**Background**

Our fat-tyre e-bike is ridden on sand, snow and forest tracks. Its rigid front end tires riders, so it needs a front suspension fork with adjustable springing and a lockout for climbs.

**Goals**

- Travel of 85 mm.
- Sag set by hand, without tools: 20% of travel with an average rider (370 N on the fork), and under a third with the bike fully laden (500 N).
- Lockout worked by hand from the top. A locked fork must give way to a hard hit, at between 600 and 1,200 N.
- Mass of 4.5 kg at most.
- Factory cost of 55 euros at most.

**Constraints**

- 30,000 forks a year.
- Frame: 1 1/8 inch threadless steerer, 189 mm above the seat of a 30 mm crown race. Axle to race seat 500 ±5 mm, axle offset 42 mm.
- Wheel: 135 mm hub with 9 mm quick release. Tyres are 26 x 4.0 (radius 368 mm), but owners also fit 26 x 4.6 (radius 385 mm, 117 mm wide). Neither may touch the fork, and 8 mm must remain below the crown at full travel.
- Brake: post-mount caliper, M6 holes 74.2 mm apart, 160 mm rotor.
- Mudguard fixings for M5 screws.
- Loads: 650 N fore and aft at the axle, repeated, as in the mountain-bike fork fatigue test; 220 N·m of braking torque at the wheel; peaks of 1,500 N along the fork on rough ground.
- Rain, mud, wet sand, frost and road salt.
- We are a bicycle-component maker with our own machining, grinding, pressing, welding and assembly. Regular suppliers cover castings, forgings, drawn and hydroformed tube, composites, mouldings, rubber, springs, stampings, extrusions, fasteners, seals, plating and paint.

**Design reasoning**

**What the loads ask**

The fore-and-aft load governs the upper structure: 650 N × 504 mm from axle to race seat = 328 N·m. Braking governs the wheel end: 220 N·m, about 600 N at a 4.0 tyre, with the torque entering through the caliper's leg. Rider weight sets the spring.

**Design decisions**

**1. Tyre room before travel.** At 85 mm of travel, the top of a 385 mm tyre comes level with the steerer's lower flange. The frame's tolerance would give back only 1 mm. I stop at 75 mm, which leaves about 10 mm. The missed target stays open until the buyer answers. A tyre striking the crown would stop the wheel.

**2. Spring in one leg, damper in the other.** Two equal spring legs would load the wheel evenly. But a 25 mm damper tube in the 28.4 mm stanchion bore leaves 1.7 mm a side, too little for the wire of a coil round it. So the coil goes left and the lockout cartridge right, and the arch carries part of the coil's force across.

**3. Coil, not air.** An air spring would save most of the coil's 0.35 kg. It needs pressure-tight sliding seals and a pump, and it softens in frost. The mass limit allows the coil and the cost limit favours it.
- Wire 4.5 mm, 26 mm outside, 40 active turns: 81,500 × 4.5⁴ / (8 × 21.5³ × 40) = 10.5 N/mm.
- It is fitted 18 mm short and presses with 189 N, which falls to about 178 N as the extension bumper yields. With 10 mm of preload and full travel it reaches 1,067 N.
- Its shortest length is 207 mm, against about 189 mm solid.

**4. Preload by a trapped screw.** The left knob turns an M8 screw whose flange bears on a PTFE washer under the cap. A keyed nylon collar climbs down the thread, 10 mm in eight turns. The thread is left-handed, so clockwise adds preload and also tightens the cap.

**5. Steel tubes in a forged crown.**
- Steerer: 28.58 mm outside, 22 mm bore above the race seat, section modulus 1,487 mm³. 650 N × 518 mm gives 226 MPa, ignoring relief from the bearing. That is too much for aluminium in fatigue, but moderate for 42CrMo4 tempered to 30 HRC. Spray from below would rust the bore, so a rubber plug closes it, wholly inside, as the tyre comes close there.
- Stanchions: 31.93 mm outside, 28.4 mm bore. Each sees 325 N × 436 mm / 1,196 mm³ = 119 MPa at the crown. Aluminium would need a thicker wall, and the bore has no room to spare. I use chromed 42CrMo4.
- Crown: 7075-T73, hollowed underneath. Press fit and load together put an estimated 210 MPa on its boss. That is too near the 240 at which 6061-T6 yields; this alloy yields at about 390. The steerer enters from below with 0.09 mm interference over 33.5 mm, up to a flange. The stanchions are pressed in by 0.08 mm, up to a lip.

**6. One casting for the lowers.** Welded tubes would need jigs and bores corrected after welding. At 30,000 a year, one die casting joins legs, arch, dropouts and brake posts. Magnesium would be about a third lighter, but it costs more and suffers in salt, so I choose A380 aluminium.
- The arch is in front. Its back is 24 mm ahead of the leg axes, just clear of the crown sockets. Behind, it would have to clear a crown that reaches back 35 mm.
- Bush centres are 169 mm apart. The lower bush takes 325 × 321 / 169 = 617 N, about 1 MPa on 32 × 20 mm.
- The dropout slots open downward. The nut seat is sunk 1.5 mm so that braking cannot pull the axle out.
- Each foot has a mudguard eyelet, and the arch an M5 hole.

**7. A lockout that traps the rod's oil.** The 10 mm rod displaces 78 mm² × 75 mm = 5.9 cm³ into an upper tube with an air cushion. The oil passes two flats on a spindle and leaves by two side ports. A quarter turn brings round lands over the ports. They stay shut over about 78 degrees, so a 12-point knob spline, set to within 15 degrees, is close enough. Check flaps on piston and valve body open for compression and refill; a 1.8 mm bleed slows the rebound.

**8. A relief valve inside the spindle.** A 3 mm ball closes a 1.8 mm orifice under 16.9 N. It opens at 16.9 / 2.54 mm² = 6.7 MPa, or about 520 N on the rod. The coil's own force comes on top. A 1.5 mm orifice would hold until 770 N, and with the laden coil's 500 N until about 1,270 N, which is over the limit.

**9. Rubber at both ends of the stroke.** The stanchion plugs meet rubber bumpers after 71 mm and squeeze them over the last 4 mm. Aluminium spacers under the bumpers set that height. A very hard bottoming squeezes the rubber further and would use up tyre room. So each spacer has a rim round its bumper, which catches the plug after 1 mm more and leaves nearly 9 mm.

A third bumper stops extension. At full preload the coil squeezes it by about 277 N × 20 mm / (13 MPa × 254 mm²) = 1.7 mm. That would lengthen a 504 mm fork past the frame's 505 mm, so the rods are 1.5 mm shorter, and the coil is 1.5 mm longer to keep the sag.

**Making it at 30,000 a year**

- Lowers: die cast, then bores, dropouts and posts machined; powder coated. The long cores need draft, so the walls thicken toward the feet.
- Crown: forged with draft and stock, bored, painted.
- Steerer: turned from tempered tube, phosphated. Stanchions: threaded, ground under size, hard chromed.
- Damper rod and spindle: turned, milled and ground; the rod is chromed.
- Damper tubes, damper cap, valve body, piston, seal head, stanchion plugs and bumper spacers: turned 6061-T6. Flap stops and relief seat: turned brass.
- Spring rod and preload screw: cold headed, which wastes less steel than turning; zinc plated.
- Knobs, preload cap, collar, spring seat and shipping spacer: injection moulded, with threads cut afterwards.
- Wipers, bumpers and steerer plug: compression moulded NBR. Coil liner: sawn tube. Flaps: stamped. Foam rings: die cut. Springs: coiled.

**Bought parts**

Wrapped PTFE-lined bushes, sintered rod bush, PTFE rings and washer, O-rings, balls, clips, stop pin, piston nut, and stainless foot and knob screws.

**Order of assembly**

1. Press steerer and stanchions into the crown, and the rubber plug into the steerer from below.
2. Build the seal head and damper rod, then the valve body, tubes, oil, spindle and cap.
3. Screw the cartridge into the right stanchion from above, and the plugs in from below.
4. Drop in the liner, the spring rod with its bumper and seat, and the coil. Screw on the preload cap assembly.
5. Push bumpers and spacers onto the rods.
6. Press the lower bushes, then the upper ones, into the lowers. Add foam and wipers.
7. Slide on the lowers, key the rod flats into the feet, and tighten the foot screws to 4 N·m with thread locker.
8. Stroke the fork, set the spindle to the middle of its shut range, and fit detents, knobs and shipping spacer.

**Check against the brief**

| Target | Verdict |
|---|---|
| Travel 85 mm | Missed: 75 mm. Buyer to say whether the fork may be 10 mm longer |
| Tyre room | Met: for the 4.6 tyre, about 10 mm at the crown, 9 mm under the arch, at least 4 mm a side at the leg mouths |
| Frame fit | Met: 42 mm offset, 189 mm steerer. Axle to race seat is 502.5 mm plus up to 1.7 mm as the coil squeezes the extension bumper, so about 504 mm; the 505 mm limit leaves room for 2.5 mm of squeeze. That holds as drawn: whether the last 0.8 mm covers the rubber's creep and the length tolerances is to be worked out |
| Hub, brake, mudguard | Met: 135 mm, 9.2 mm slots, posts at 74.2 mm, M5 fixings |
| Sag | Met: 12 to 25% at 370 N; 28% at 500 N with full preload |
| Lockout release | Not shown for a hard hit. In a slow push, 520 N plus the coil's 189 to 500 N is about 710 to 1,020 N, once clear of the extension bumper. Fast hits will go higher, and a laden fork has only 180 N left for the oil's resistance. The force at hit speed must be worked out, the orifice and its spring resized if it passes 1,200 N, and the result tested |
| 650 N fatigue | To be tested, once fatigue sums are done for the stanchions' threaded ends and for the crown's boss, so far compared only with yield |
| 220 N·m braking | Missed: brake posts and arch pockets come to 140 to 160 MPa, and A380 yields at about 160. How much thicker they must be is to be worked out, then tested |
| 1,500 N peaks | To be tested: the coil carries 960 N at full travel without added preload, the bumpers the rest |
| Mass 4.5 kg | Estimated at about 4.1 kg with oil, before posts and arch are thickened; to be weighed |
| Weather | To be tested |
| Cost 55 euros | Not costed, which must be done before release; served by the coil, the A380 casting and headed steel parts |

**Trade-offs and open risks**

- In the hard stop, the brake posts and arch pockets are estimated at 140 to 160 MPa, and A380 yields at about 160. First castings must pass the brake-mount test before release. Posts and arch must be thickened first, by a new stress sum; this adds mass.
- The crown's 7075-T73 and the turned bumper spacers cost more than 6061-T6 and sawn tube would.
- Even at 1.8 mm the relief orifice is small. A fast hit on a locked fork will go well above 520 N on the rod.
- A very hard bottoming ends on the solid rims of the bumper spacers. Their blow on the legs is to be worked out.
- Beside their threads the stanchions have only about 0.95 mm of wall. The stress there, with press fit and thread notch, still needs its sum.

**Open points**

The model that follows doesn't have the thicker brake posts and arch.
- Release waits for them, for the costing, and for the sums of the fork's length with creep and tolerances, the fatigue of the crown's boss and the stanchions' threaded ends, the solid stops' blow on the legs, and the locked fork's force in a hard hit.
- Travel waits for the buyer.

design.py (build123d, millimetres) builds the pieces and their assembly, and ends with product, the parts list, where each made piece names the folder of its shop programs. Its other words: bodies: what moves as one, the first standing still; joins: how the copies of a body hold; joints: a tree, each at 0 in the pose drawn; holds_by: the pair that keeps a setting, or hand, or load; stops: copies that meet at the end of a range; couples: gears, screws, belts and cables; followers: pushed along until they touch; springs: their two ends; order: each copy with the way it comes from, and how far; show: about six seconds of the product at work; stands: false if it is held, hung or bolted down; mounted: what a wall, door or bench holds; bends: pressed aside as the other moves; part_of: the larger machine; carries: the load of its use; yearly: how many are made in a year; spec: the ratings, loads, sizes and flows of such a product. Part 1 of 2:

FILE: design.py
"""Fat-bike suspension fork: coil spring with preload in the left leg, hydraulic lockout cartridge in the right.

Pieces are drawn as the fork is ridden: X to the rider's right, Y forward, Z up the steerer.
"""
from functools import cache
from math import cos, radians, sin, tan

from build123d import *


# Chassis; heights count from the feet, with the fork extended
LEG_X = 88
TRAVEL, BUMP = 73.5, 4  # a 26 x 4.6 tyre stays 10 clear of the crown; the last 4 squeeze the bumpers
CROWN_Z = 452.5  # drawn before the coil squeezes the extension bumper, which adds about 1.5 to length and travel
CROWN_OFFSET, AXLE_Y, AXLE_Z = 10, 32, 18  # 42 of offset in all

# Steerer: 1 1/8 inch threadless, with the seat for a 30 mm crown race (30.015 to 30.075) and the bore for a star nut
STEERER_D, STEERER_L = 28.58, 189
STEERER_BORE, BUTT_BORE, BUTT_H = 25, 22, 70  # thick-walled up to this height above the crown
RACE_D, RACE_H, RACE_CONE = 30.04, 8, 6
STEERER_FLANGE_D, STEERER_FLANGE_H = 33, 1.5
STEERER_GRIP = 0.09  # interference
STEERER_PLUG_L, STEERER_PLUG_GRIP, STEERER_PLUG_Z = 8, 0.8, 2  # wholly inside the bore, as the tyre comes close below

# Crown; heights count from its lower edge
SOCKET_D, SOCKET_END_D, SOCKET_H, SOCKET_WAIST = 42.5, 41, 39, 17.5
SEAT_H, RECESS_H, RECESS_D = 68, 34.5, 40
SPOT_D = 41  # room for the lockout lever all round, and for the socket that tightens the top caps
LIP_D, LIP_H, LIP_LEAD = 30.4, 2, 0.4  # the stanchions are pressed up to this lip, and the cap rings seal in it
CROWN_STOCK, CROWN_DRAFT, HOLLOW_DRAFT, SUNK = 1.5, 3, 5, 22  # the bores are sunk so deep in the forging
ARM_ROWS = [(0, -CROWN_OFFSET, 25, 33.5, 74), (17, -9.5, 24.5, 32.5, 68.5), (35, -7, 22, 28.5, 59.5),
            (52, -3.5, 20.5, 23, 51.5), (70, -0.5, 19.5, 16.5, 43), (LEG_X, 0, 19, 12, 32)]  # x, middle, half width, bottom, top
ARM_BELLY, ARM_ROUND, ARM_BLEND = 3, 14, 4
HOLLOW = [(23, -25), (63, -14), (63, 11), (23, 7.5)]
HOLLOW_ROOF, HOLLOW_SLOPE = 50, 24  # runs out toward the sockets, where the wheel's load twists the arms most

# Stanchions
STANCHION_D, STANCHION_BORE, STANCHION_L, STANCHION_GRIP = 32, 28.4, 350, 0.08
STANCHION_PLATED = STANCHION_D - 0.07  # e8, for wrapped bushes to ISO 3547 in H7 seats
CHROME = 0.02  # stanchions and damper rod are ground under size by their plating
CAP_M, FINE, STANCHION_THREAD, RUN_OUT = 30, 1, 19, 2.5
CAP_ROOT, GLAND_W = 28, 2.2  # a thread's relief is also the groove of its O-ring
PLUG_D, PLUG_NOSE_D, PLUG_FLANGE, PLUG_L, PLUG_BORE = 31.5, 28.5, 3, 10, 11  # its nose leads the leg through wiper and bushes
PIN_HOLE_D, PIN_HOLE_R, PIN_HOLE_DEPTH = 3, 9.5, 3  # for a pin spanner

# Lowers
LEG_D, LEG_L, SOLE_D, HEEL_H = 40, 360, 33, 5
MOUTH_D, FLARE_Z, FLARE_TURN = 51, 324, (21.5, 333)
SOLE_T, BOSS_D, FLOOR, ROD_Z, FOOT_HOLE = 5, 21, 8.5, 4, 6.6  # a boss on the sole carries rod and bumper spacer
ROD_SEAT = [(ROD_Z, 0.25), (7, 0.5), (FLOOR, 4)]  # z and play: a funnel leads each rod into a seat that holds its flats
CORE_D, CORE_DRAFT, DRAFT, STOCK = 35.5, 0.5, 1.5, 0.5
WIPER_D, WIPER_SEAT, FOAM_H, FOAM_T = 42, 7, 4, 6  # the foam is squeezed by a third
BEAD_D, BEAD_H, BEAD_GROOVE_D = 43.6, 4, 44  # holds the wiper in against the air in the leg
BUSHES, BUSH_L = {"upper": (36, 329), "lower": (34, 160)}, 20  # seat and its floor
BUSH_PLAY, BUSH_GRIP = 0.1, 0.06  # as pressed in
PASS_D, CLEAR_D, CLEAR_Z = 34.5, 33, 58  # room for the lower bush on its way in, and for the stanchion at full travel
ARCH_BACK, ARCH_FRONT, ARCH_KNEE, ARCH_TOP, ARCH_UNDER, CROWN_ROOM = 24, 37.5, 386, 430.5, 412, 45
ARCH_ROWS = [(328, 107, 19, 18), (358, 112.5, 28, 25), (383, 110.5, 35, 24), (408, 107, 40, 22), (438, 104, 43, 20)]  # z, half width, front, corner radius
ARCH_ROOT = [(23, 325), (30, 360), (50, 394)]  # radius and z of its blend into each mouth
ARCH_WALL = 4
ARCH_FLUSH_Z = LEG_L - 14  # its inner edges run flush with the mouths down to here
ARCH_FOOT, FOOT_BLEND, KNEE_BLEND = (5, LEG_L + 0.5), 8, 30  # y and z where its back leaves the mouths, and the radii there and at the knee
ARCH_POCKETS = [[(16, 416), (32, 416), (32, 426), (16, 426)],
                [(37, 416), (49, 416), (55, 425.5), (37, 426)],
                [(53, 415.5), (65, 408), (60, 426)],
                [(69, 405), (84, 407), (75, 417.5), (64, 424)],
                [(71, 400), (70.5, 367), (103, 367), (89, 400)]]  # the last leaves a straight rim over the knee
GATE_LAND = ARCH_TOP - 0.8  # where the gate is milled off
ARCH_HOLE_Z, ARCH_THREAD, GUARD_M = 421, 8, 5  # for a mudguard or lamp
HUB, AXLE_SLOT, DROPOUT_T, DROPOUT_R, DROPOUT_TOP, NUT_SEAT_D = 135, 9.2, 5, 14, 96, 21  # 135 x 9 quick-release hub
DROPOUT_LIP = 1.5  # the nut's seat is sunk so far, so that the brake cannot pull the axle out
DROPOUT_Z = AXLE_Z - 13
HUB_SEAT_H, HUB_SEAT_R, HUB_LEAD = 12, 6, 3.5  # the milled faces that the hub bears on, and the height of their 30 degree lead-in
POST_X, POST_W, POST_L, POST_TILT = -68, 11.5, 12, 12
POST_PITCH, POST_REACH, POST_LEAD, POST_M, POST_DEPTH = 74.2, 55.9, 1.9, 6, 12  # post mount for a 160 rotor
POST_ROOTS, POST_BLEND = [(-74, -63, 1, 21), (-74.1, -63.2, 72, 108)], 2  # x and z of their feet on the legs' middle plane
POST_CORE_D = 3.4  # a cored lead inside each thread
POST_WEBS = [[(-61, -13.5), (-65.7, -6.5), (-66, 1)], [(-61, -29.5), (-66.8, -20), (-67.3, 1)]]  # below its thread a post thins to a web
EYELET_Y, EYELET_R, EYELET_W = -24, 6.5, 9.5  # for mudguard stays

# Seals and bumpers
WIPER_FLANGE_D, WIPER_FLANGE_H, WIPER_H = 43.5, 2.5, 6
WIPER_LIP_D, WIPER_GRIP = 31, 0.8
BUMPER_D, BUMPER_H, BUMPER_BORE = 22, 20, 9.4  # 85 Shore A
BUMPER_SPACER_D, BUMPER_SPACER_BORE = 20, 11
BUMPER_RIM_D, BUMPER_RIM_BORE, OVERTRAVEL = 28.5, 25.5, 1  # a solid stop round each lower bumper, with room for it to bulge
ROD_D, ROD_FLATS, ROD_FLAT_L, FOOT_M, FOOT_THREAD = 10, 8, 5, 6, 14
ROD_PLATED = ROD_D - 0.03  # the damper rod is e7, for an ISO 2795 bush that is H7 as pressed in

# Top caps and knobs
CAP_D, CAP_FLANGE, CAP_H, CAP_HEX = 34, 1.2, 3.5, 28  # for a 28 mm socket
STEM_D, STEM_FLATS, STEM_DRIVE, KNOB_GAP, KNOB_WEB, KNOB_M, KNOB_THREAD = 8, 5.5, 4, 0.4, 1.4, 3, 6
MOULDED_FIT, SPLINE_FIT = 0.3, 0.2
HUB_D, HUB_H, KNOB_H = 13, 6.5, 8
WING_SPAN, WING_T = 22, 4
DIAL_D, DIAL_RIM, LEVER_R = 33, 2.5, 19.5
LOCK_TURN = 90
DETENT_R, BALL_D, DETENT_HOLE, DETENT_DEPTH = 11, 3, 3.1, 10
DIMPLE, DIMPLE_FLANK = 0.55, 30  # the greased balls sink so far into cones, too shallow to wedge them
STOP_R, STOP_D, STOP_L, STOP_PROUD, STOP_GRIP = 7.5, 2.5, 8, 2.5, 0.02

# Spring leg
SKIRT_L, SKIRT_RELIEF, SKIRT_BORE, ROOF, KEY_W, KEY_D = 18, 4, 21.6, 4, 3, 25
SCREW_M, SCREW_FLANGE_D, SCREW_FLANGE_H, PRELOAD = 8, 16, 2.5, 10
SCREW_ROOT, TAIL_L, SCREW_RING_Z, SCREW_RING_W, SCREW_RING_ROOT = 6.2, 3, 4.8, 1.7, 6.4
WASHER_D, WASHER_T = 13, 1
COLLAR_L, COLLAR_D, COLLAR_FLANGE_H, COLLAR_SPIGOT = 24, 15.6, 3.5, 4
COIL_D, COIL_WIRE, COIL_SQUEEZE = 26, 4.5, 18
LINER_D, LINER_BORE = 28.2, 27.2  # keeps the greased coil off the stanchion
HEAD_D, HEAD_H, ROD_TIP = 21, 3.5, 10
SEAT_D, SEAT_T, SEAT_SPIGOT = 26.6, 4, 8
GATE_X = SEAT_D / 2 - 0.8  # seat and collar are gated on a flat, so that the vestige stays off the liner

# Damper cartridge
TUBE_D, TUBE_BORE, TUBE_L, TUBE_M, TUBE_MOUTH = 25, 20, 150, 22, 22.4
SPIGOT_L, GLAND_D, DAMPER_CAP_L = 9, 20, 14
TUBE_THREAD = SPIGOT_L + 1.5
TUBE_END = [(TUBE_MOUTH + 0.4, 0), (TUBE_MOUTH, 0.4), (TUBE_MOUTH, GLAND_W + 0.3), (TUBE_M - FINE, GLAND_W + 0.3),
            (TUBE_M - FINE, TUBE_THREAD + RUN_OUT), (TUBE_BORE, TUBE_THREAD + RUN_OUT + 1.5)]
VALVE_FLANGE, NECK_L, NOSE_D, NOSE_L, SPOOL_DEPTH, INLET_D = 4, 4, 16, 21, 18, 4
PORT_D, PORT_R, RETURN_PORTS, PISTON_PORTS, SIDE_PORT_Z, BLEED_D = 2.5, 6, 4, 6, 29.5, 1.8
AIR_HOLE_D, AIR_HOLE_Z = 1.5, -SPIGOT_L - 1  # lets the air under the valve body into the inlet
SPOOL_D, SPOOL_FLATS, SPOOL_FLAT_L, SPOOL_GAP, SPOOL_FIT, FIT = 10, 8, 9.5, 3, 0.02, 0.04
SPOOL_L, SHANK_D, STEM_RING_Z, STEM_RING_ROOT = 22, 10.5, 13, 5.6
RING_LEAD_D, RING_LEAD_L = 8.8, 1.5  # leads the spindle's ring into the cap
RELIEF_D, RELIEF_DEPTH, ORIFICE, RELIEF_SEAT_L, VENT_D, VENT_Z = 4, 21, 1.8, 6, 2, 18
GUIDE_D, GUIDE_L, FLAP_D, FLAP_T, FLAP_LIFT = 8, 6.5, 16, 0.3, 1.2
FLAP_STOP_D, FLAP_STOP_FLANGE_D, FLAP_STOP_FLANGE_H, FLAP_STOP_L = 9.4, 12, 0.6, GUIDE_L - FLAP_T - FLAP_LIFT
PISTON_D, PISTON_H, PISTON_BOSS, PISTON_ROOT, BAND_W, BAND_GROOVE, BAND_GAP = 19.5, 11, 4, 17, 4, 4.2, 0.2
STUD_M, STUD_L, ROD_LEAD, SEAL_FLANGE = 6, 20, 1.2, 6
ROD_BUSH_D, ROD_BUSH_L, ROD_BUSH_GRIP, ROD_RING_D, RING_W, BACK_UP_T, SEAL_BORE = 14, 8, 0.04, 13.4, 2.6, 1.2, 10.2
RELIEF_COLLAR_D, RELIEF_GRIP, FLAP_BORE, PISTON_RING_Z = 6, 0.03, GUIDE_D + 0.2, PISTON_BOSS + 1.4
CLIP_T, CLIP_GROOVE, VALVE_CLIP, SCREW_CLIP = 0.7, 0.75, (6, 12), (5, 11)  # DIN 6799: groove and outside

# Heights that follow
TOP_Z = CROWN_Z + SOCKET_H
KNOB_Z = TOP_Z + CAP_H + KNOB_GAP
STANCHION_Z = TOP_Z - LIP_H - STANCHION_L
BUMPER_Z = STANCHION_Z - PLUG_FLANGE - TRAVEL + BUMP - BUMPER_H
HEAD_Z = STANCHION_Z + PLUG_L + BUMPER_H
ROD_SHANK = HEAD_Z - ROD_Z
COIL_Z = HEAD_Z + HEAD_H + SEAT_T
LINER_L = TOP_Z - SKIRT_L - STANCHION_Z - PLUG_L - 0.5
SCREW_Z = TOP_Z + CAP_H - ROOF - WASHER_T - SCREW_FLANGE_H
COIL_L = SCREW_Z - COLLAR_L + COLLAR_SPIGOT - COIL_Z
VALVE_Z = TOP_Z - DAMPER_CAP_L - TUBE_L - VALVE_FLANGE
NOSE_Z = VALVE_FLANGE + SPIGOT_L + NECK_L
SPINDLE_Z = VALVE_Z + NOSE_Z + NOSE_L - SPOOL_DEPTH + SPOOL_GAP
SHOULDER = TOP_Z - DAMPER_CAP_L - SPIGOT_L - SPINDLE_Z
SPINDLE_L = KNOB_Z + STEM_DRIVE - SPINDLE_Z
PISTON_Z = VALVE_Z - TUBE_L + 22
DAMPER_ROD_L = PISTON_Z - ROD_Z
ROD_BUSH_Z = SPIGOT_L - ROD_BUSH_L
BACK_UP_Z = ROD_BUSH_Z - RING_W - BACK_UP_T
SCREW_TOP, SCREW_TAIL = KNOB_Z + STEM_DRIVE - SCREW_Z, -COLLAR_L - PRELOAD
RELIEF_BALL_Z = RELIEF_SEAT_L + (BALL_D**2 - ORIFICE**2) ** 0.5 / 2
DETENT_Z = KNOB_Z + DIMPLE - BALL_D / 2

# Coil springs: wire, outside, active coils, free length, fitted length
SPRINGS = {"Main coil": (COIL_WIRE, COIL_D, 40, COIL_L + COIL_SQUEEZE, COIL_L),
           "Flap spring": (0.55, 10.8, 3, 7.2, GUIDE_L - FLAP_T - FLAP_STOP_FLANGE_H),
           "Relief spring": (0.6, 3.7, 12, 17, RELIEF_DEPTH - RELIEF_BALL_Z - BALL_D / 2),
           "Detent spring": (0.4, 2.8, 8, 10, DETENT_Z - BALL_D / 2 - (TOP_Z + CAP_H - DETENT_DEPTH))}

# Shipping spacer; heights count from the underside of its foot
SPACER_Z, SPACER_W, SPACER_H, SPACER_T, SPACER_RIBS = 1.5, 18, 23.5, 2, (29, 63)

COARSE = {3: 0.5, 5: 0.8, 6: 1, 8: 1.25}  # metric pitches
UPRIGHT = (Align.CENTER, Align.CENTER, Align.MIN)


def turned(*corners, mode=Mode.ADD):
    """A body of revolution about Z through (diameter, z) corners."""
    section = Face(Wire.make_polygon([(d / 2, 0, z) for d, z in corners]))
    return revolve(section, Axis.Z, mode=mode)


def barrel(d, z0, z1, draft=0, mode=Mode.ADD):
    """A round that is d across at z0 and narrows toward z1 by its draft."""
    return turned((0, z0), (d, z0), (d - 2 * abs(z1 - z0) * tan(radians(draft)), z1), (0, z1), mode=mode)


def bore(d, z0, z1, draft=0):
    return barrel(d, z0, z1, draft, Mode.SUBTRACT)


def groove(root, z0, z1, outside=40):
    return turned((root, z0), (outside, z0), (outside, z1), (root, z1), mode=Mode.SUBTRACT)


def drilled(d, at, along, depth, mouth=None):
    """A hole with its drill's point."""
    hole = turned((0, -0.5), *(mouth or [(d, -0.5)]), (d, depth), (0, depth + 0.3 * d), mode=Mode.PRIVATE)
    add(Plane(at, z_dir=along) * hole, mode=Mode.SUBTRACT)


def tapped(m, at, along, depth):
    """A blind thread at its major diameter, drilled three pitches deeper."""
    core = m - COARSE[m]
    drilled(core, at, along, depth + 3 * COARSE[m], [(m, -0.5), (m, depth), (core, depth)])


def threaded(m, z0, z1, relief_w=GLAND_W):
    """Corners of a fine thread that runs from a shoulder at z0, over its relief, to a chamfered end at z1."""
    way, root = (1 if z1 > z0 else -1), GLAND_D if m == TUBE_M else CAP_ROOT
    relief = z0 + way * relief_w
    return [(root, z0), (root, relief), (m, relief), (m, z1 - way * 0.7), (m - 1.4, z1)]


def flats(across, z0, z1):
    with Locations(*[(0, s * (across / 2 + 2), (z0 + z1) / 2) for s in (1, -1)]):
        Box(20, 4, z1 - z0, mode=Mode.SUBTRACT)


def ring_of(radius, count, z=0, start=0):
    return [(radius * cos(radians(a)), radius * sin(radians(a)), z) for a in range(start, start + 360, 360 // count)]


def make_steerer():
    race = STEERER_FLANGE_H + SEAT_H - RECESS_H
    top = race + STEERER_L
    with BuildPart() as steerer:
        turned((0, 0), (STEERER_FLANGE_D, 0), (STEERER_FLANGE_D, STEERER_FLANGE_H), (RACE_D, STEERER_FLANGE_H),
               (RACE_D, race + RACE_H), (STEERER_D, race + RACE_H + RACE_CONE), (STEERER_D, top - 0.5), (STEERER_D - 1, top), (0, top))
        bore(BUTT_BORE, 0, top)
        drilled(STEERER_BORE, (0, 0, top), (0, 0, -1), STEERER_L - BUTT_H)
    return steerer.part


def make_steerer_plug():
    d = BUTT_BORE + STEERER_PLUG_GRIP
    with BuildPart() as plug:
        turned((0, 0), (d, 0), (d, STEERER_PLUG_L - 2), (BUTT_BORE - 1, STEERER_PLUG_L), (0, STEERER_PLUG_L))
    return plug.part


def arm_section(x, middle, half, bottom, top):
    with BuildSketch(Plane.YZ.offset(x)) as section:
        with Locations((middle, (bottom + top) / 2)):
            Trapezoid(2 * half, top - bottom, 90 - CROWN_DRAFT)
        fillet(section.vertices().group_by(Axis.Y)[-1], ARM_ROUND)
        fillet(section.vertices().group_by(Axis.Y)[0], ARM_BELLY)
    return section.sketch.face()


@cache
def crown_forging():
    end, top = SOCKET_END_D / 2, SOCKET_H + 1
    with BuildPart() as socket:
        with BuildSketch(Plane.XZ) as section:
            Polygon((0, 0), (end, 0), (SOCKET_D / 2, SOCKET_WAIST), (end, top), (0, top), align=None)
            fillet(section.vertices().group_by(Axis.X)[1], 2.5)
            fillet(section.vertices().group_by(Axis.X)[-1], 20)
        revolve()
    with BuildPart() as hollow:
        with BuildSketch(Plane.XY.offset(15)) as plan:
            Polygon(*HOLLOW, align=None)
            fillet(plan.vertices(), 7)
        extrude(amount=HOLLOW_ROOF - 15, taper=HOLLOW_DRAFT)
        split(bisect_by=Plane((0, 0, HOLLOW_ROOF), z_dir=(tan(radians(HOLLOW_SLOPE)), 0, 1)), keep=Keep.BOTTOM)
        fillet(hollow.faces().sort_by(Axis.Z)[-1].edges(), 3)
    with BuildPart() as lead:
        barrel(RACE_D - 2 * CROWN_STOCK, -2, SUNK, HOLLOW_DRAFT)
        fillet(lead.edges().sort_by(Axis.Z)[-1], 5)
    sections = [arm_section(*row) for row in [(-x, *rest) for x, *rest in ARM_ROWS[:0:-1]] + ARM_ROWS]
    with BuildPart() as crown:
        loft(sections)
        with PolarLocations(LEG_X, 2):
            add(socket.part)
        fillet(crown.edges(Select.NEW), ARM_BLEND)
        split(bisect_by=Plane.XY.offset(SEAT_H + CROWN_STOCK), keep=Keep.BOTTOM)
        add([hollow.part, hollow.part.mirror(Plane.YZ)], mode=Mode.SUBTRACT)
        with Locations((LEG_X, 0), (-LEG_X, 0), (0, -CROWN_OFFSET, RECESS_H - 2)):
            add(lead.part, mode=Mode.SUBTRACT)
    return crown.part


def make_crown():
    forging = crown_forging()
    with BuildPart() as socket_bore:
        barrel(STANCHION_PLATED - STANCHION_GRIP, -1, SOCKET_H - LIP_H)
        turned((0, 0), (LIP_D, 0), (LIP_D, SOCKET_H - LIP_LEAD), (LIP_D + 2 * LIP_LEAD, SOCKET_H), (SPOT_D, SOCKET_H), (SPOT_D, SEAT_H), (0, SEAT_H))
    with BuildPart() as steerer_bore:
        barrel(RECESS_D, 0, RECESS_H)
        barrel(RACE_D - STEERER_GRIP, 0, SEAT_H)
        barrel(60, SEAT_H, SEAT_H + 10)
    with BuildPart() as crown:
        add(forging)
        with Locations((LEG_X, 0), (-LEG_X, 0)):
            add(socket_bore.part, mode=Mode.SUBTRACT)
        with Locations((0, -CROWN_OFFSET)):
            add(steerer_bore.part, mode=Mode.SUBTRACT)
    return crown.part


def make_stanchion():
    with BuildPart() as stanchion:
        barrel(STANCHION_PLATED - 2 * CHROME, 0, STANCHION_L)
        chamfer(stanchion.edges().filter_by(GeomType.CIRCLE), 0.3)
        bore(STANCHION_BORE, 0, STANCHION_L)
        for end, way in ((0, 1), (STANCHION_L, -1)):
            bore(CAP_M, end, end + way * STANCHION_THREAD)
            bore(CAP_M - FINE, end, end + way * (STANCHION_THREAD + RUN_OUT))
    return stanchion.part

def make_plug():
    with BuildPart() as plug:
        turned((0, -PLUG_FLANGE), (PLUG_NOSE_D, -PLUG_FLANGE), (PLUG_D, -0.5), (PLUG_D, 0), *threaded(CAP_M, 0, PLUG_L), (0, PLUG_L))
        bore(PLUG_BORE, -PLUG_FLANGE, PLUG_L)
        for at in ring_of(PIN_HOLE_R, 2, -PLUG_FLANGE):
            drilled(PIN_HOLE_D, at, (0, 0, 1), PLUG_FLANGE + PLUG_L)
    return plug.part


def post_face(which):
    """The face of the lower (0) or upper (1) brake post; its normal points to the caliper."""
    out, along = Vector(0, -cos(radians(POST_TILT)), -sin(radians(POST_TILT))), Vector(0, -sin(radians(POST_TILT)), cos(radians(POST_TILT)))
    return Plane(Vector(POST_X, AXLE_Y, AXLE_Z) + out * POST_REACH + along * (POST_LEAD + which * POST_PITCH), x_dir=(1, 0, 0), z_dir=out)


@cache
def post(which):
    face = post_face(which)
    outer, inner, z0, z1 = POST_ROOTS[which]
    with BuildPart() as post:
        with BuildSketch(Plane.XZ) as root, Locations(((inner + outer) / 2, (z0 + z1) / 2)):
            Rectangle(inner - outer, z1 - z0)
            fillet(root.vertices().group_by(Axis.X)[0], 4)
        with BuildSketch(face.offset(STOCK)) as pad:
            Rectangle(POST_W, POST_L)
            fillet(pad.vertices().group_by(Axis.X)[0], 1.5)
        loft()
    return post.part


@cache
def post_relief(which):
    web, (_, _, z0, z1) = POST_WEBS[which], POST_ROOTS[which]
    with BuildPart() as relief:
        with BuildSketch(Plane.XY.offset(z0 - 2 * POST_BLEND)) as plan:
            Polygon((web[0][0], web[-1][1]), *web[::-1], align=None)
            fillet(plan.vertices().sort_by(Axis.Y)[1], 15)
        extrude(amount=z1 - z0 + 4 * POST_BLEND)
    return relief.part

@cache
def leg_core():
    step = LEG_L - WIPER_SEAT - FOAM_H
    with BuildPart() as core:
        barrel(CORE_D, step + 1, SOLE_T, CORE_DRAFT)
        bore(BOSS_D, SOLE_T, FLOOR, 8)
        for z, play in ROD_SEAT:
            with BuildSketch(Plane.XY.offset(z)):
                Circle((ROD_D + play) / 2)
                Rectangle(2 * ROD_D, ROD_FLATS + play, mode=Mode.INTERSECT)
        loft(ruled=True)
        barrel(WIPER_D - STOCK, LEG_L + 1, step + STOCK, DRAFT)
    return core.part


def arch_envelope(inset=0):
    with BuildPart() as envelope:
        for z, half, front, corner in ARCH_ROWS:
            with BuildSketch(Plane.XY.offset(z)):
                RectangleRounded(2 * (half - inset), 2 * (front - inset), corner - inset)
        loft()
    return envelope.part


@cache
def behind_parting():
    """The rear die's side: the legs' middle plane, which ramps forward to the back of the arch."""
    with BuildPart() as rear:
        with BuildSketch(Plane.YZ) as side:
            Polygon((-100, -60), (0, -60), (0, LEG_L - 0.5), ARCH_FOOT, (ARCH_BACK, ARCH_KNEE), (ARCH_BACK, 480), (-100, 480), align=None)
            for z, radius in ((ARCH_FOOT[1], FOOT_BLEND), (ARCH_KNEE, KNEE_BLEND)):
                fillet(side.vertices().filter_by_position(Axis.Y, z - 0.01, z + 0.01), radius)
        extrude(amount=160, both=True)
    return rear.part


@cache
def arch():
    envelope, floor = arch_envelope(), arch_envelope(ARCH_WALL)
    half = [(69, ARCH_TOP), (118, 374), (118, 330), (LEG_X, 330), (62, ARCH_FLUSH_Z), (68, ARCH_UNDER)]
    with BuildPart() as pockets:
        for corners in ARCH_POCKETS:
            with BuildSketch(Plane.XZ.offset(-10)) as pocket:
                Polygon(*corners, align=None)
                fillet(pocket.vertices(), 1.9)
                offset(amount=0.7)
            extrude(amount=ARCH_FRONT - ARCH_WALL - 10, dir=(0, 1, 0), taper=3)
        mirror(about=Plane.YZ)
        add(floor, mode=Mode.INTERSECT)
    with BuildPart() as trim:
        barrel(CROWN_ROOM, LEG_L, ARCH_TOP)
        with BuildSketch(Plane.XZ.rotated((0, 0, -90))):
            with BuildLine():
                Polyline(ARCH_ROOT[0], (60, ARCH_ROOT[0][1]), (60, ARCH_ROOT[-1][1]), ARCH_ROOT[-1])
                ThreePointArc(*ARCH_ROOT)
            make_face()
        revolve()
    with BuildPart() as arch:
        with BuildSketch(Plane.XZ) as outline:
            Polygon(*half, *[(-x, z) for x, z in half[::-1]], align=None)
            for z, radius in ((ARCH_TOP, 45), (ARCH_UNDER, 22), (ARCH_FLUSH_Z, 20)):
                fillet(outline.vertices().filter_by_position(Axis.Y, z - 0.01, z + 0.01), radius)
        extrude(amount=ARCH_FRONT, dir=(0, 1, 0), taper=DRAFT)
        fillet(arch.faces().sort_by(Axis.Y)[-1].edges(), 3)
        add(envelope, mode=Mode.INTERSECT)
        add([behind_parting(), pockets.part], mode=Mode.SUBTRACT)
        with BuildSketch(Plane.XZ.offset(-ARCH_FRONT)), Locations((8, ARCH_HOLE_Z), (-8, ARCH_HOLE_Z)):
            RectangleRounded(7.6, 8, 2)  # cores the hole's boss from the front
        extrude(amount=8, taper=3, mode=Mode.SUBTRACT)
        with Locations((LEG_X, 0), (-LEG_X, 0)):
            add(trim.part, mode=Mode.SUBTRACT)
    return arch.part


@cache
def lowers_casting():
    outer = HUB / 2 + DROPOUT_T + DROPOUT_LIP
    with BuildPart() as dropout:
        with BuildSketch(Plane.YZ.offset(HUB / 2 - 2)) as side:
            Polygon((0, DROPOUT_Z - 2), (AXLE_Y + DROPOUT_R, DROPOUT_Z), (AXLE_Y + DROPOUT_R, 40), (0, DROPOUT_TOP), align=None)
            fillet(side.vertices().group_by(Axis.X)[-1].sort_by(Axis.Y)[1], 25)
            fillet(side.vertices().sort_by(Axis.Y)[1], 6)
        extrude(amount=12)
        with BuildSketch():
            Polygon((HUB / 2 - 1.4, -2), (outer + 0.6, -2), (outer - 0.1, 50), (HUB / 2 - 0.7, 50), align=None)
        extrude(amount=DROPOUT_TOP + 5, taper=1, mode=Mode.INTERSECT)
        fillet(dropout.edges().filter_by(lambda e: e.center().Y > 1 and abs((e % 0.5).X) < 0.5), 1.2)
    with BuildPart() as eyelet:
        with BuildSketch(Plane.YZ):
            Polygon((EYELET_Y, -4), (-11, 0.8), (-12, 19), (EYELET_Y - 5, 3.5), align=None)
            with Locations((EYELET_Y, 0)):
                Circle(EYELET_R)
        extrude(amount=EYELET_W, both=True)
        with BuildSketch(Plane((0, -8, 10), x_dir=(1, 0, 0), z_dir=(0, -1, -1))):
            Rectangle(EYELET_W + 1, 40)
        extrude(amount=30, taper=2.5, mode=Mode.INTERSECT)
    with BuildPart() as leg:
        with BuildSketch(Plane.XZ.rotated((0, 0, -90))) as section:
            with BuildLine():
                waist = TangentArc((LEG_D / 2, FLARE_Z), FLARE_TURN, tangent=(0, 1))
                flare = TangentArc(waist @ 1, (MOUTH_D / 2, LEG_L - 2), tangent=waist % 1)
                heel = TangentArc((LEG_D / 2, HEEL_H), (SOLE_D / 2, 0), tangent=(0, -1))
                Polyline(flare @ 1, (MOUTH_D / 2 - 1.5, LEG_L), (0, LEG_L), (0, 0), heel @ 1)
                Line(heel @ 0, waist @ 0)
            make_face()
        revolve()
        add(eyelet.part)
    posts, reliefs, parts = [post(0), post(1)], [post_relief(0), post_relief(1)], [arch(), dropout.part, dropout.part.mirror(Plane.YZ)]
    core, lead = leg_core(), barrel(POST_CORE_D, -6, 6, 2)
    leads = [Plane(post_face(n).offset(-4).origin, z_dir=(0, 1, 0)) * lead for n in (0, 1)]
    with BuildPart() as lowers:
        with Locations((LEG_X, 0), (-LEG_X, 0)):
            add(leg.part)
        add(posts)
        fillet(lowers.edges(Select.NEW), POST_BLEND)
        add(reliefs + leads, mode=Mode.SUBTRACT)
        add(parts)
        with Locations((LEG_X, 0), (-LEG_X, 0)):
            add(core, mode=Mode.SUBTRACT)
    return lowers.part


def make_lowers():
    casting = lowers_casting()
    with BuildPart() as bores:
        barrel(WIPER_D, LEG_L - WIPER_SEAT - FOAM_H, LEG_L + 1)
        barrel(BEAD_GROOVE_D, LEG_L - WIPER_SEAT, LEG_L - WIPER_SEAT + BEAD_H)
        for d, floor in BUSHES.values():
            barrel(d, floor, LEG_L)
        barrel(PASS_D, BUSHES["lower"][1] + BUSH_L, LEG_L)
        barrel(CLEAR_D, CLEAR_Z, LEG_L)
        barrel(FOOT_HOLE, -1, FLOOR)
    with BuildPart() as axle:
        with BuildSketch(Plane.YZ.offset(HUB / 2 - 2)), Locations((AXLE_Y, AXLE_Z - 15)):
            SlotCenterToCenter(30, AXLE_SLOT, rotation=90)
        extrude(amount=12)
        with BuildSketch(Plane.YZ.offset(HUB / 2 + DROPOUT_T)), Locations((AXLE_Y, AXLE_Z)):
            Circle(NUT_SEAT_D / 2)
        extrude(amount=DROPOUT_LIP + 1)
        with BuildSketch(), Locations((HUB / 2 - HUB_SEAT_R, AXLE_Y)):
            SlotCenterToCenter(2 * DROPOUT_R, 2 * HUB_SEAT_R, rotation=90)
        extrude(amount=AXLE_Z + HUB_SEAT_H)
        with BuildSketch(Plane.XY.offset(DROPOUT_Z + HUB_LEAD)), Locations((HUB / 2 - HUB_SEAT_R / 2, AXLE_Y)):
            SlotCenterToCenter(2 * DROPOUT_R, HUB_SEAT_R, rotation=90)
        extrude(amount=-HUB_LEAD - 1.5, taper=-30)
    with BuildPart() as lowers:
        add(casting)
        with Locations((LEG_X, 0), (-LEG_X, 0)):
            add(bores.part, mode=Mode.SUBTRACT)
        add([axle.part, axle.part.mirror(Plane.YZ)], mode=Mode.SUBTRACT)
        split(bisect_by=Plane.XY.offset(GATE_LAND), keep=Keep.BOTTOM)
        for face in map(post_face, (0, 1)):
            with Locations(face):
                Box(POST_W + 3, POST_L + 3, 2, align=UPRIGHT, mode=Mode.SUBTRACT)
            tapped(POST_M, face.origin, -face.z_dir, POST_DEPTH)
        tapped(GUARD_M, (0, ARCH_BACK, ARCH_HOLE_Z), (0, 1, 0), ARCH_THREAD)
        for s in (1, -1):
            drilled(GUARD_M, (s * (LEG_X + EYELET_W / 2 + 1), EYELET_Y, 0), (-s, 0, 0), EYELET_W + 2)
    return lowers.part


def make_ring(inside, outside, length):
    with BuildPart() as ring:
        barrel(outside, 0, length)
        bore(inside, 0, length)
    return ring.part


def make_bush(inside, outside, length):
    with BuildPart() as bush:
        barrel(outside, 0, length)
        bore(inside, 0, length)
        chamfer(bush.edges().filter_by(GeomType.CIRCLE), 0.25)
    return bush.part


def make_coil_liner():
    return make_ring(LINER_BORE, LINER_D, LINER_L)


def make_bumper_spacer():
    seat = BUMPER_Z - FLOOR
    rim = seat + BUMPER_H - BUMP - OVERTRAVEL
    with BuildPart() as spacer:
        turned((BUMPER_SPACER_BORE, 0), (BUMPER_SPACER_D, 0), (BUMPER_SPACER_D, seat - 8), (BUMPER_RIM_D, seat - 4), (BUMPER_RIM_D, rim),
               (BUMPER_RIM_BORE, rim), (BUMPER_RIM_BORE, seat), (BUMPER_SPACER_BORE, seat))
    return spacer.part


def make_wiper():
    bead, tight = BEAD_H - WIPER_SEAT - 0.3, WIPER_D + WIPER_GRIP
    with BuildPart() as wiper:
        turned((35.5, -WIPER_SEAT), (WIPER_D - 0.8, -WIPER_SEAT), (BEAD_D, bead - 1.5), (BEAD_D, bead), (tight, bead), (tight, 0),
               (WIPER_FLANGE_D, 0), (WIPER_FLANGE_D, WIPER_FLANGE_H - 0.6), (WIPER_FLANGE_D - 1.2, WIPER_FLANGE_H), (38, WIPER_FLANGE_H + 0.3),
               (37, WIPER_H - 1), (33, WIPER_H), (WIPER_LIP_D, WIPER_H), (WIPER_LIP_D, WIPER_H - 1), (34.5, 1))
    return wiper.part


def make_foam_ring():
    return make_ring(WIPER_LIP_D, WIPER_D, FOAM_T)


def make_bumper():
    with BuildPart() as bumper:
        barrel(BUMPER_D, 0, BUMPER_H, 4)
        fillet(bumper.edges().filter_by(GeomType.CIRCLE), 1.5)
        bore(BUMPER_BORE, 0, BUMPER_H)
    return bumper.part


def rod_foot():
    """Two flats that key a rod in the leg's floor, and the hole for its foot screw."""
    flats(ROD_FLATS, 0, ROD_FLAT_L)
    tapped(FOOT_M, (0, 0, 0), (0, 0, 1), FOOT_THREAD)


def make_spring_rod():
    with BuildPart() as rod:
        barrel(ROD_D, 0, ROD_SHANK + HEAD_H + ROD_TIP)
        barrel(HEAD_D, ROD_SHANK, ROD_SHANK + HEAD_H)
        fillet(rod.edges().filter_by(GeomType.CIRCLE), 0.2)
        rod_foot()
    return rod.part


def coil_flange(z, thickness):
    """The flange that an end of the coil bears on, with the flat for its gate."""
    with BuildSketch(Plane.XY.offset(z)) as rim:
        Circle(SEAT_D / 2)
        split(bisect_by=Plane.YZ.offset(GATE_X), keep=Keep.BOTTOM)
    extrude(rim.sketch, thickness, taper=1)


def make_spring_seat():
    with BuildPart() as seat:
        coil_flange(0, SEAT_T)
        barrel(COIL_D - 2 * COIL_WIRE - 0.4, SEAT_T, SEAT_T + SEAT_SPIGOT, 3)
        bore(ROD_D + 0.4, 0, SEAT_T + SEAT_SPIGOT, 0.6)
        chamfer(seat.edges().group_by(Axis.Z)[0], 0.5)
    return seat.part


def make_spring(name):
    wire, outside, _, _, fitted = SPRINGS[name]
    return make_ring(outside - 2 * wire, outside, fitted)


def cap_head(draft=0):
    barrel(CAP_D, 0, CAP_FLANGE)
    with BuildSketch(Plane.XY.offset(CAP_FLANGE)) as hexagon:
        RegularPolygon(CAP_HEX / 2, 6, major_radius=False)
    extrude(hexagon.sketch, CAP_H - CAP_FLANGE, taper=draft)


def preload_cap_blank():
    with BuildPart() as cap:
        cap_head(1)
        barrel(CAP_M + 0.8, 0, -SKIRT_L, 0.6)
        with BuildSketch(Plane.XY.offset(-SKIRT_L)):
            Circle(SKIRT_BORE / 2)
            Rectangle(KEY_D, KEY_W + 0.7)
        extrude(amount=SKIRT_L + CAP_H - ROOF, taper=0.6, mode=Mode.SUBTRACT)
        bore(STEM_D + MOULDED_FIT, -1, CAP_H)
        bore(STEM_D + MOULDED_FIT + 0.6, CAP_H - ROOF, CAP_H - ROOF + 0.8, 30)
    return cap.part


def make_preload_cap():
    blank = preload_cap_blank()
    with BuildPart() as cap:
        add(blank)
        turned((40, 0), *threaded(CAP_M, 0, -SKIRT_L, SKIRT_RELIEF), (40, -SKIRT_L), mode=Mode.SUBTRACT)
    return cap.part


def make_preload_screw():
    with BuildPart() as screw:
        barrel(SCREW_ROOT, SCREW_TAIL - TAIL_L, 0)
        barrel(SCREW_M, SCREW_TAIL, -RUN_OUT)
        groove(SCREW_CLIP[0], SCREW_TAIL - CLIP_GROOVE, SCREW_TAIL)
        barrel(SCREW_FLANGE_D, 0, SCREW_FLANGE_H)
        barrel(STEM_D, 0, SCREW_TOP)
        groove(SCREW_RING_ROOT, SCREW_RING_Z, SCREW_RING_Z + SCREW_RING_W)
        flats(STEM_FLATS, SCREW_TOP - STEM_DRIVE, SCREW_TOP)
        tapped(KNOB_M, (0, 0, SCREW_TOP), (0, 0, -1), KNOB_THREAD)
    return screw.part


def collar_blank():
    flange = COLLAR_SPIGOT + COLLAR_FLANGE_H
    with BuildPart() as collar:
        barrel(COLLAR_D + 0.8, COLLAR_SPIGOT, 0, 3)
        coil_flange(COLLAR_SPIGOT, COLLAR_FLANGE_H)
        with BuildSketch(Plane.XY.offset(flange)):
            Circle(COLLAR_D / 2)
            Rectangle(KEY_D - 0.8, KEY_W)
        extrude(amount=COLLAR_L - flange, taper=0.6)
        bore(SCREW_M - 1.6, 0, COLLAR_L, 0.6)
    return collar.part


def make_collar():
    blank = collar_blank()
    with BuildPart() as collar:
        add(blank)
        bore(SCREW_M, 0, COLLAR_L)
    return collar.part


def knob_socket(socket):
    """The socket for a stem, and the seat of the screw that holds the knob."""
    extrude(socket, STEM_DRIVE, taper=0.6, mode=Mode.SUBTRACT)
    bore(3.4, 0, KNOB_H)
    bore(6.6, KNOB_H + 1, STEM_DRIVE + KNOB_WEB, 2)


def make_preload_knob():
    with BuildPart() as knob:
        with BuildSketch():
            SlotOverall(WING_SPAN, WING_T + 0.5)
        extrude(amount=KNOB_H, taper=2)
        with Locations((0, 0, HUB_H + 14.5)):
            Cylinder(15, 10, rotation=(90, 0, 0), mode=Mode.SUBTRACT)
        fillet(knob.edges().filter_by_position(Axis.Z, HUB_H - 1, KNOB_H).filter_by(lambda e: abs(e.center().Y) > 0.1 or abs(e.center().X) > 9), 1.2)
        turned((0, 0), (HUB_D + 0.5, 0), (HUB_D, HUB_H - 1), (HUB_D - 2, HUB_H), (0, HUB_H))
        with BuildSketch() as socket:
            Circle((STEM_D + MOULDED_FIT) / 2)
            Rectangle(STEM_D + 1, STEM_FLATS + MOULDED_FIT, mode=Mode.INTERSECT)
        knob_socket(socket.sketch)
    return knob.part


def make_lockout_knob():
    dimple = DIMPLE + BALL_D / 2 * (1 / cos(radians(DIMPLE_FLANK)) - 1)
    with BuildPart() as knob:
        with BuildSketch(Plane.XY), Locations((0, LEVER_R / 2)):
            SlotOverall(LEVER_R, WING_T + 0.5, rotation=90)
        extrude(amount=KNOB_H, taper=2)
        fillet(knob.edges().group_by(Axis.Z)[-1], 1.2)
        turned((0, 0), (DIAL_D, 0), (DIAL_D - 0.6, DIAL_RIM), (HUB_D - 2, HUB_H), (0, HUB_H))
        # A 12-point spline takes the spindle's square every 30 degrees; the ports stay shut over 78
        with BuildSketch() as spline, PolarLocations(0, 3):
            RegularPolygon((STEM_FLATS + SPLINE_FIT) / 2, 4, major_radius=False)
        knob_socket(spline.sketch)
        with BuildSketch():
            for start in (90, 270):
                SlotArc(CenterArc((0, 0), STOP_R, start, LOCK_TURN, mode=Mode.PRIVATE), STOP_D + 0.4)
        extrude(amount=STOP_PROUD, mode=Mode.SUBTRACT)
        with Locations(*ring_of(DETENT_R, 4)):
            Cone(dimple / tan(radians(DIMPLE_FLANK)), 0, dimple, align=UPRIGHT, mode=Mode.SUBTRACT)
    return knob.part


def make_damper_cap():
    foot = -DAMPER_CAP_L - SPIGOT_L
    with BuildPart() as cap:
        cap_head()
        turned((0, 0), *threaded(CAP_M, 0, -DAMPER_CAP_L), *threaded(TUBE_M, -DAMPER_CAP_L, foot), (0, foot))
        turned((0, foot), (RING_LEAD_D, foot), (STEM_D, foot + RING_LEAD_L), (STEM_D, CAP_H), (0, CAP_H), mode=Mode.SUBTRACT)
        with Locations(*ring_of(DETENT_R, 2, CAP_H)):
            Hole(DETENT_HOLE / 2, DETENT_DEPTH)
        with Locations((0, STOP_R, CAP_H)):
            Hole((STOP_D - STOP_GRIP) / 2, STOP_L - STOP_PROUD + 1)
    return cap.part

def make_damper_tube():
    with BuildPart() as tube:
        barrel(TUBE_D, 0, TUBE_L)
        bore(TUBE_BORE, 0, TUBE_L)
        for end, way in ((0, 1), (TUBE_L, -1)):
            turned(*[(d, end + way * z) for d, z in [(0, 0), *TUBE_END, (0, TUBE_END[-1][1])]], mode=Mode.SUBTRACT)
            bore(TUBE_M, end, end + way * TUBE_THREAD)
    return tube.part


def make_valve_body():
    foot, shelf, top = -SPIGOT_L - GUIDE_L - 2.5, VALVE_FLANGE + SPIGOT_L, NOSE_Z + NOSE_L
    with BuildPart() as body:
        turned((0, -SPIGOT_L), *threaded(TUBE_M, 0, -SPIGOT_L)[::-1], (TUBE_D, 0), (TUBE_D, VALVE_FLANGE), *threaded(TUBE_M, VALVE_FLANGE, shelf), (0, shelf))
        barrel(GUIDE_D, foot, NOSE_Z)
        barrel(NOSE_D, NOSE_Z, top)
        groove(VALVE_CLIP[0], -SPIGOT_L - GUIDE_L - CLIP_GROOVE, -SPIGOT_L - GUIDE_L)
        bore(INLET_D, foot, top)
        bore(SPOOL_D, top - SPOOL_DEPTH, top)
        for at in ring_of(PORT_R, RETURN_PORTS, -SPIGOT_L):
            drilled(PORT_D, at, (0, 0, 1), shelf + SPIGOT_L + 0.5)
        drilled(PORT_D, (0, NOSE_D / 2, SIDE_PORT_Z), (0, -1, 0), NOSE_D + 0.5)
        drilled(AIR_HOLE_D, (0, GUIDE_D / 2, AIR_HOLE_Z), (0, -1, 0), GUIDE_D + 0.5)
    return body.part

def make_spindle():
    with BuildPart() as spindle:
        barrel(SPOOL_D - SPOOL_FIT, 0, SPOOL_L)
        chamfer(spindle.edges().sort_by(Axis.Z)[0], 0.5)
        barrel(SHANK_D, SPOOL_L, SHOULDER)
        barrel(STEM_D - FIT, SHOULDER, SPINDLE_L - STEM_DRIVE)
        with BuildSketch(Plane.XY.offset(SPINDLE_L)):
            RegularPolygon(STEM_FLATS / 2, 4, major_radius=False)
        extrude(amount=-STEM_DRIVE)
        groove(STEM_RING_ROOT, SHOULDER + STEM_RING_Z, SHOULDER + STEM_RING_Z + GLAND_W)
        flats(SPOOL_FLATS, 0, SPOOL_FLAT_L)
        bore(RELIEF_D, 0, RELIEF_DEPTH)
        drilled(VENT_D, (SPOOL_D / 2, 0, VENT_Z), (-1, 0, 0), SPOOL_D + 0.5)
        tapped(KNOB_M, (0, 0, SPINDLE_L), (0, 0, -1), KNOB_THREAD)
    return spindle.part


def make_relief_seat():
    with BuildPart() as seat:
        turned((0, -1), (RELIEF_COLLAR_D, -1), (RELIEF_COLLAR_D, 0), (RELIEF_D + RELIEF_GRIP, 0),
               (RELIEF_D + RELIEF_GRIP, RELIEF_SEAT_L - 0.6), (RELIEF_D - 0.3, RELIEF_SEAT_L), (0, RELIEF_SEAT_L))
        bore(ORIFICE, -1, RELIEF_SEAT_L)
    return seat.part


def make_flap():
    return make_ring(FLAP_BORE, FLAP_D, FLAP_T)


def make_flap_stop():
    with BuildPart() as stop:
        barrel(FLAP_STOP_FLANGE_D, 0, FLAP_STOP_FLANGE_H)
        barrel(FLAP_STOP_D, 0, FLAP_STOP_L)
        bore(FLAP_BORE, 0, FLAP_STOP_L)
    return stop.part


def make_piston():
    with BuildPart() as piston:
        barrel(PISTON_ROOT, 0, PISTON_BOSS)
        barrel(PISTON_D, PISTON_BOSS, PISTON_H)
        groove(PISTON_ROOT, PISTON_RING_Z, PISTON_RING_Z + BAND_GROOVE)
        bore(STUD_M + 0.1, 0, PISTON_H)
        for at in ring_of(PORT_R, PISTON_PORTS):
            drilled(PORT_D, at, (0, 0, 1), PISTON_H)
        drilled(BLEED_D, (PISTON_ROOT / 2, 0, PISTON_BOSS / 2), (-1, 0, 0), PISTON_ROOT / 2 - PORT_R)
    return piston.part


def make_piston_ring():
    band = make_ring(PISTON_ROOT, TUBE_BORE - FIT, BAND_W)
    with BuildPart() as ring:
        add(band)
        with Locations((TUBE_BORE / 2, 0, BAND_W / 2)):
            Box(6, BAND_GAP, 3 * BAND_W, rotation=(45, 0, 0), mode=Mode.SUBTRACT)
    return ring.part


def make_damper_rod():
    ground, guide, top = ROD_PLATED - 2 * CHROME, DAMPER_ROD_L - GUIDE_L, DAMPER_ROD_L + STUD_L
    with BuildPart() as rod:
        turned((0, 0), (ROD_D - 0.4, 0), (ground, 0.2), (ground, guide - ROD_LEAD), (ROD_D - 0.8, guide), (GUIDE_D, guide), (GUIDE_D, DAMPER_ROD_L),
               (STUD_M, DAMPER_ROD_L), (STUD_M, top - 0.7), (STUD_M - 1.4, top), (0, top))
        rod_foot()
    return rod.part


def make_seal_head():
    with BuildPart() as head:
        turned((0, -SEAL_FLANGE), (TUBE_D, -SEAL_FLANGE), (TUBE_D, 0), *threaded(TUBE_M, 0, SPIGOT_L), (0, SPIGOT_L))
        bore(SEAL_BORE, -SEAL_FLANGE, SPIGOT_L)
        bore(ROD_RING_D, BACK_UP_Z, SPIGOT_L)
        bore(ROD_BUSH_D, ROD_BUSH_Z, SPIGOT_L)
        for at in ring_of(PIN_HOLE_R, 2, -SEAL_FLANGE):
            drilled(PIN_HOLE_D, at, (0, 0, 1), PIN_HOLE_DEPTH)
    return head.part


def make_spacer():
    tongue = AXLE_Z - SPACER_Z - 2
    with BuildPart() as spacer:
        Box(HUB + 2 * DROPOUT_T, SPACER_W, SPACER_T, align=UPRIGHT)
        with BuildSketch(Plane.XY.offset(SPACER_T)):
            Rectangle(HUB - 0.4, SPACER_T + 0.6)
        extrude(amount=SPACER_H - SPACER_T, taper=0.6)
        with BuildSketch(Plane.XY.offset(SPACER_T)), Locations(*[(s * x, 0) for x in SPACER_RIBS for s in (1, -1)]):
            Rectangle(SPACER_T + 0.4, SPACER_W - 2)
        extrude(amount=SPACER_H + 2 - SPACER_T, taper=0.6)
        with BuildSketch(Plane.YZ), Locations((0, SPACER_H / 2 + 1)):
            Trapezoid(SPACER_W + 1, SPACER_H + 2, 77)
        extrude(amount=HUB, both=True, mode=Mode.INTERSECT)
        with BuildSketch(Plane.XY.offset(SPACER_T)), Locations(*[(s * (HUB + 2) / 2, 0) for s in (1, -1)]):
            Rectangle(3.6, AXLE_SLOT + 0.2)
        extrude(amount=tongue - SPACER_T, taper=0.6)
    return spacer.part


def make_button_screw(d, length, head_d, head_h):
    with BuildPart() as screw:
        turned((0, -length), (d, -length), (d, 0), (head_d, 0), (head_d, 0.15 * head_h), (0.8 * head_d, 0.65 * head_h), (0.45 * head_d, head_h), (0, head_h))
        with BuildSketch(Plane.XY.offset(head_h)):
            RegularPolygon(d / 3, 6, major_radius=False)
        extrude(amount=-0.6 * head_h, mode=Mode.SUBTRACT)
    return screw.part


def make_nut():
    with BuildPart() as nut:
        with BuildSketch():
            RegularPolygon(5, 6, major_radius=False)
        extrude(amount=5.2)
        barrel(9.4, 5.2, 7)
        bore(STUD_M, 0, 7)
    return nut.part


def make_clip(root, outside):
    with BuildPart() as clip:
        barrel(outside, 0, CLIP_T)
        bore(root, 0, CLIP_T)
        with Locations((outside / 2, 0)):
            Box(outside, 0.85 * root, 2, mode=Mode.SUBTRACT)
    return clip.part


def make_o_ring(inside, cord):
    with BuildPart() as ring:
        Torus((inside + cord) / 2, cord / 2)
    return ring.part


def make_ball():
    with BuildPart() as ball:
        Sphere(BALL_D / 2)
    return ball.part


def make_stop_pin():
    with BuildPart() as pin:
        barrel(STOP_D, 0, STOP_L)
    return pin.part


LYING = Plane((0, 0, AXLE_Y + DROPOUT_R), x_dir=(0, -1, 0), z_dir=(1, 0, 0)).location
LEFT, RIGHT = -LEG_X, LEG_X
BOTH = (LEFT, RIGHT)
DETENTS = (RIGHT - DETENT_R, RIGHT + DETENT_R)
FLAP_SEATS = (VALVE_Z - SPIGOT_L, PISTON_Z)
FLAP_SPRINGS = [z - GUIDE_L + FLAP_STOP_FLANGE_H for z in FLAP_SEATS]


def on(x, z, y=0):
    return LYING * Pos(x, y, z)


def at(x, z, y=0):
    return list(on(x, z, y).position)


if __name__ == "__main__":
    stanchion, plug, wiper, foam, bumper, tube, flap = make_stanchion(), make_plug(), make_wiper(), make_foam_ring(), make_bumper(), make_damper_tube(), make_flap()
    upper_bush, lower_bush = (make_bush(STANCHION_PLATED + BUSH_PLAY, seat + BUSH_GRIP, BUSH_L) for seat, _ in BUSHES.values())
    tube_ring, cap_ring = make_o_ring(GLAND_D, 1.5), make_o_ring(CAP_ROOT, 1.5)
    ball, bumper_spacer, flap_stop = make_ball(), make_bumper_spacer(), make_flap_stop()
    flap_spring, detent_spring = make_spring("Flap spring"), make_spring("Detent spring")
    foot_screw, knob_screw = make_button_screw(FOOT_M, 16, 10.5, 3.3), make_button_screw(KNOB_M, 6, 5.7, 1.65)
    tube_ends = [VALVE_Z - TUBE_L, VALVE_Z - GLAND_W, VALVE_Z + VALVE_FLANGE, TOP_Z - DAMPER_CAP_L - GLAND_W]
    assembly = Compound(children=[
        on(0, CROWN_Z) * make_crown(),  # Crown-1
        on(0, CROWN_Z + RECESS_H - STEERER_FLANGE_H, -CROWN_OFFSET) * make_steerer(),  # Steerer-1
        on(0, CROWN_Z + RECESS_H - STEERER_FLANGE_H + STEERER_PLUG_Z, -CROWN_OFFSET) * make_steerer_plug(),  # Steerer plug-1
        *[on(x, STANCHION_Z) * stanchion for x in BOTH],  # Stanchion
        *[on(x, STANCHION_Z) * plug for x in BOTH],  # Plug
        on(0, 0) * make_lowers(),  # Lowers-1
        *[on(x, BUSHES["upper"][1]) * upper_bush for x in BOTH],  # Upper bush
        *[on(x, BUSHES["lower"][1]) * lower_bush for x in BOTH],  # Lower bush
        *[on(x, LEG_L - WIPER_SEAT - (FOAM_H + FOAM_T) / 2) * foam for x in BOTH],  # Foam ring
        *[on(x, LEG_L) * wiper for x in BOTH],  # Wiper
        *[on(x, z) * bumper for x, z in ((LEFT, BUMPER_Z), (RIGHT, BUMPER_Z), (LEFT, HEAD_Z - BUMPER_H))],  # Bumper
        *[on(x, FLOOR) * bumper_spacer for x in BOTH],  # Bumper spacer
        *[on(x, 0) * Rot(180, 0, 0) * foot_screw for x in BOTH],  # Foot screw
        on(LEFT, ROD_Z) * make_spring_rod(),  # Spring rod-1
        on(LEFT, HEAD_Z + HEAD_H) * make_spring_seat(),  # Spring seat-1
        on(LEFT, COIL_Z) * make_spring("Main coil"),  # Main coil-1
        on(LEFT, STANCHION_Z + PLUG_L) * make_coil_liner(),  # Coil liner-1
        *[on(x, TOP_Z - GLAND_W / 2) * cap_ring for x in BOTH],  # Cap ring
        on(LEFT, TOP_Z) * make_preload_cap(),  # Preload cap-1
        on(LEFT, SCREW_Z) * make_preload_screw(),  # Preload screw-1
        on(LEFT, SCREW_Z + SCREW_FLANGE_H) * make_ring(STEM_D + 0.2, WASHER_D, WASHER_T),  # Thrust washer-1
        on(LEFT, SCREW_Z + SCREW_RING_Z + SCREW_RING_W / 2) * make_o_ring(6.3, 1.2),  # Stem ring-1
        on(LEFT, SCREW_Z - COLLAR_L) * make_collar(),  # Spring collar-1
        on(LEFT, SCREW_Z + SCREW_TAIL - CLIP_T) * make_clip(*SCREW_CLIP),  # Screw clip-1
        on(LEFT, KNOB_Z) * make_preload_knob(),  # Preload knob-1
        on(RIGHT, KNOB_Z) * make_lockout_knob(),  # Lockout knob-1
        *[on(x, KNOB_Z + STEM_DRIVE + KNOB_WEB) * knob_screw for x in BOTH],  # Knob screw
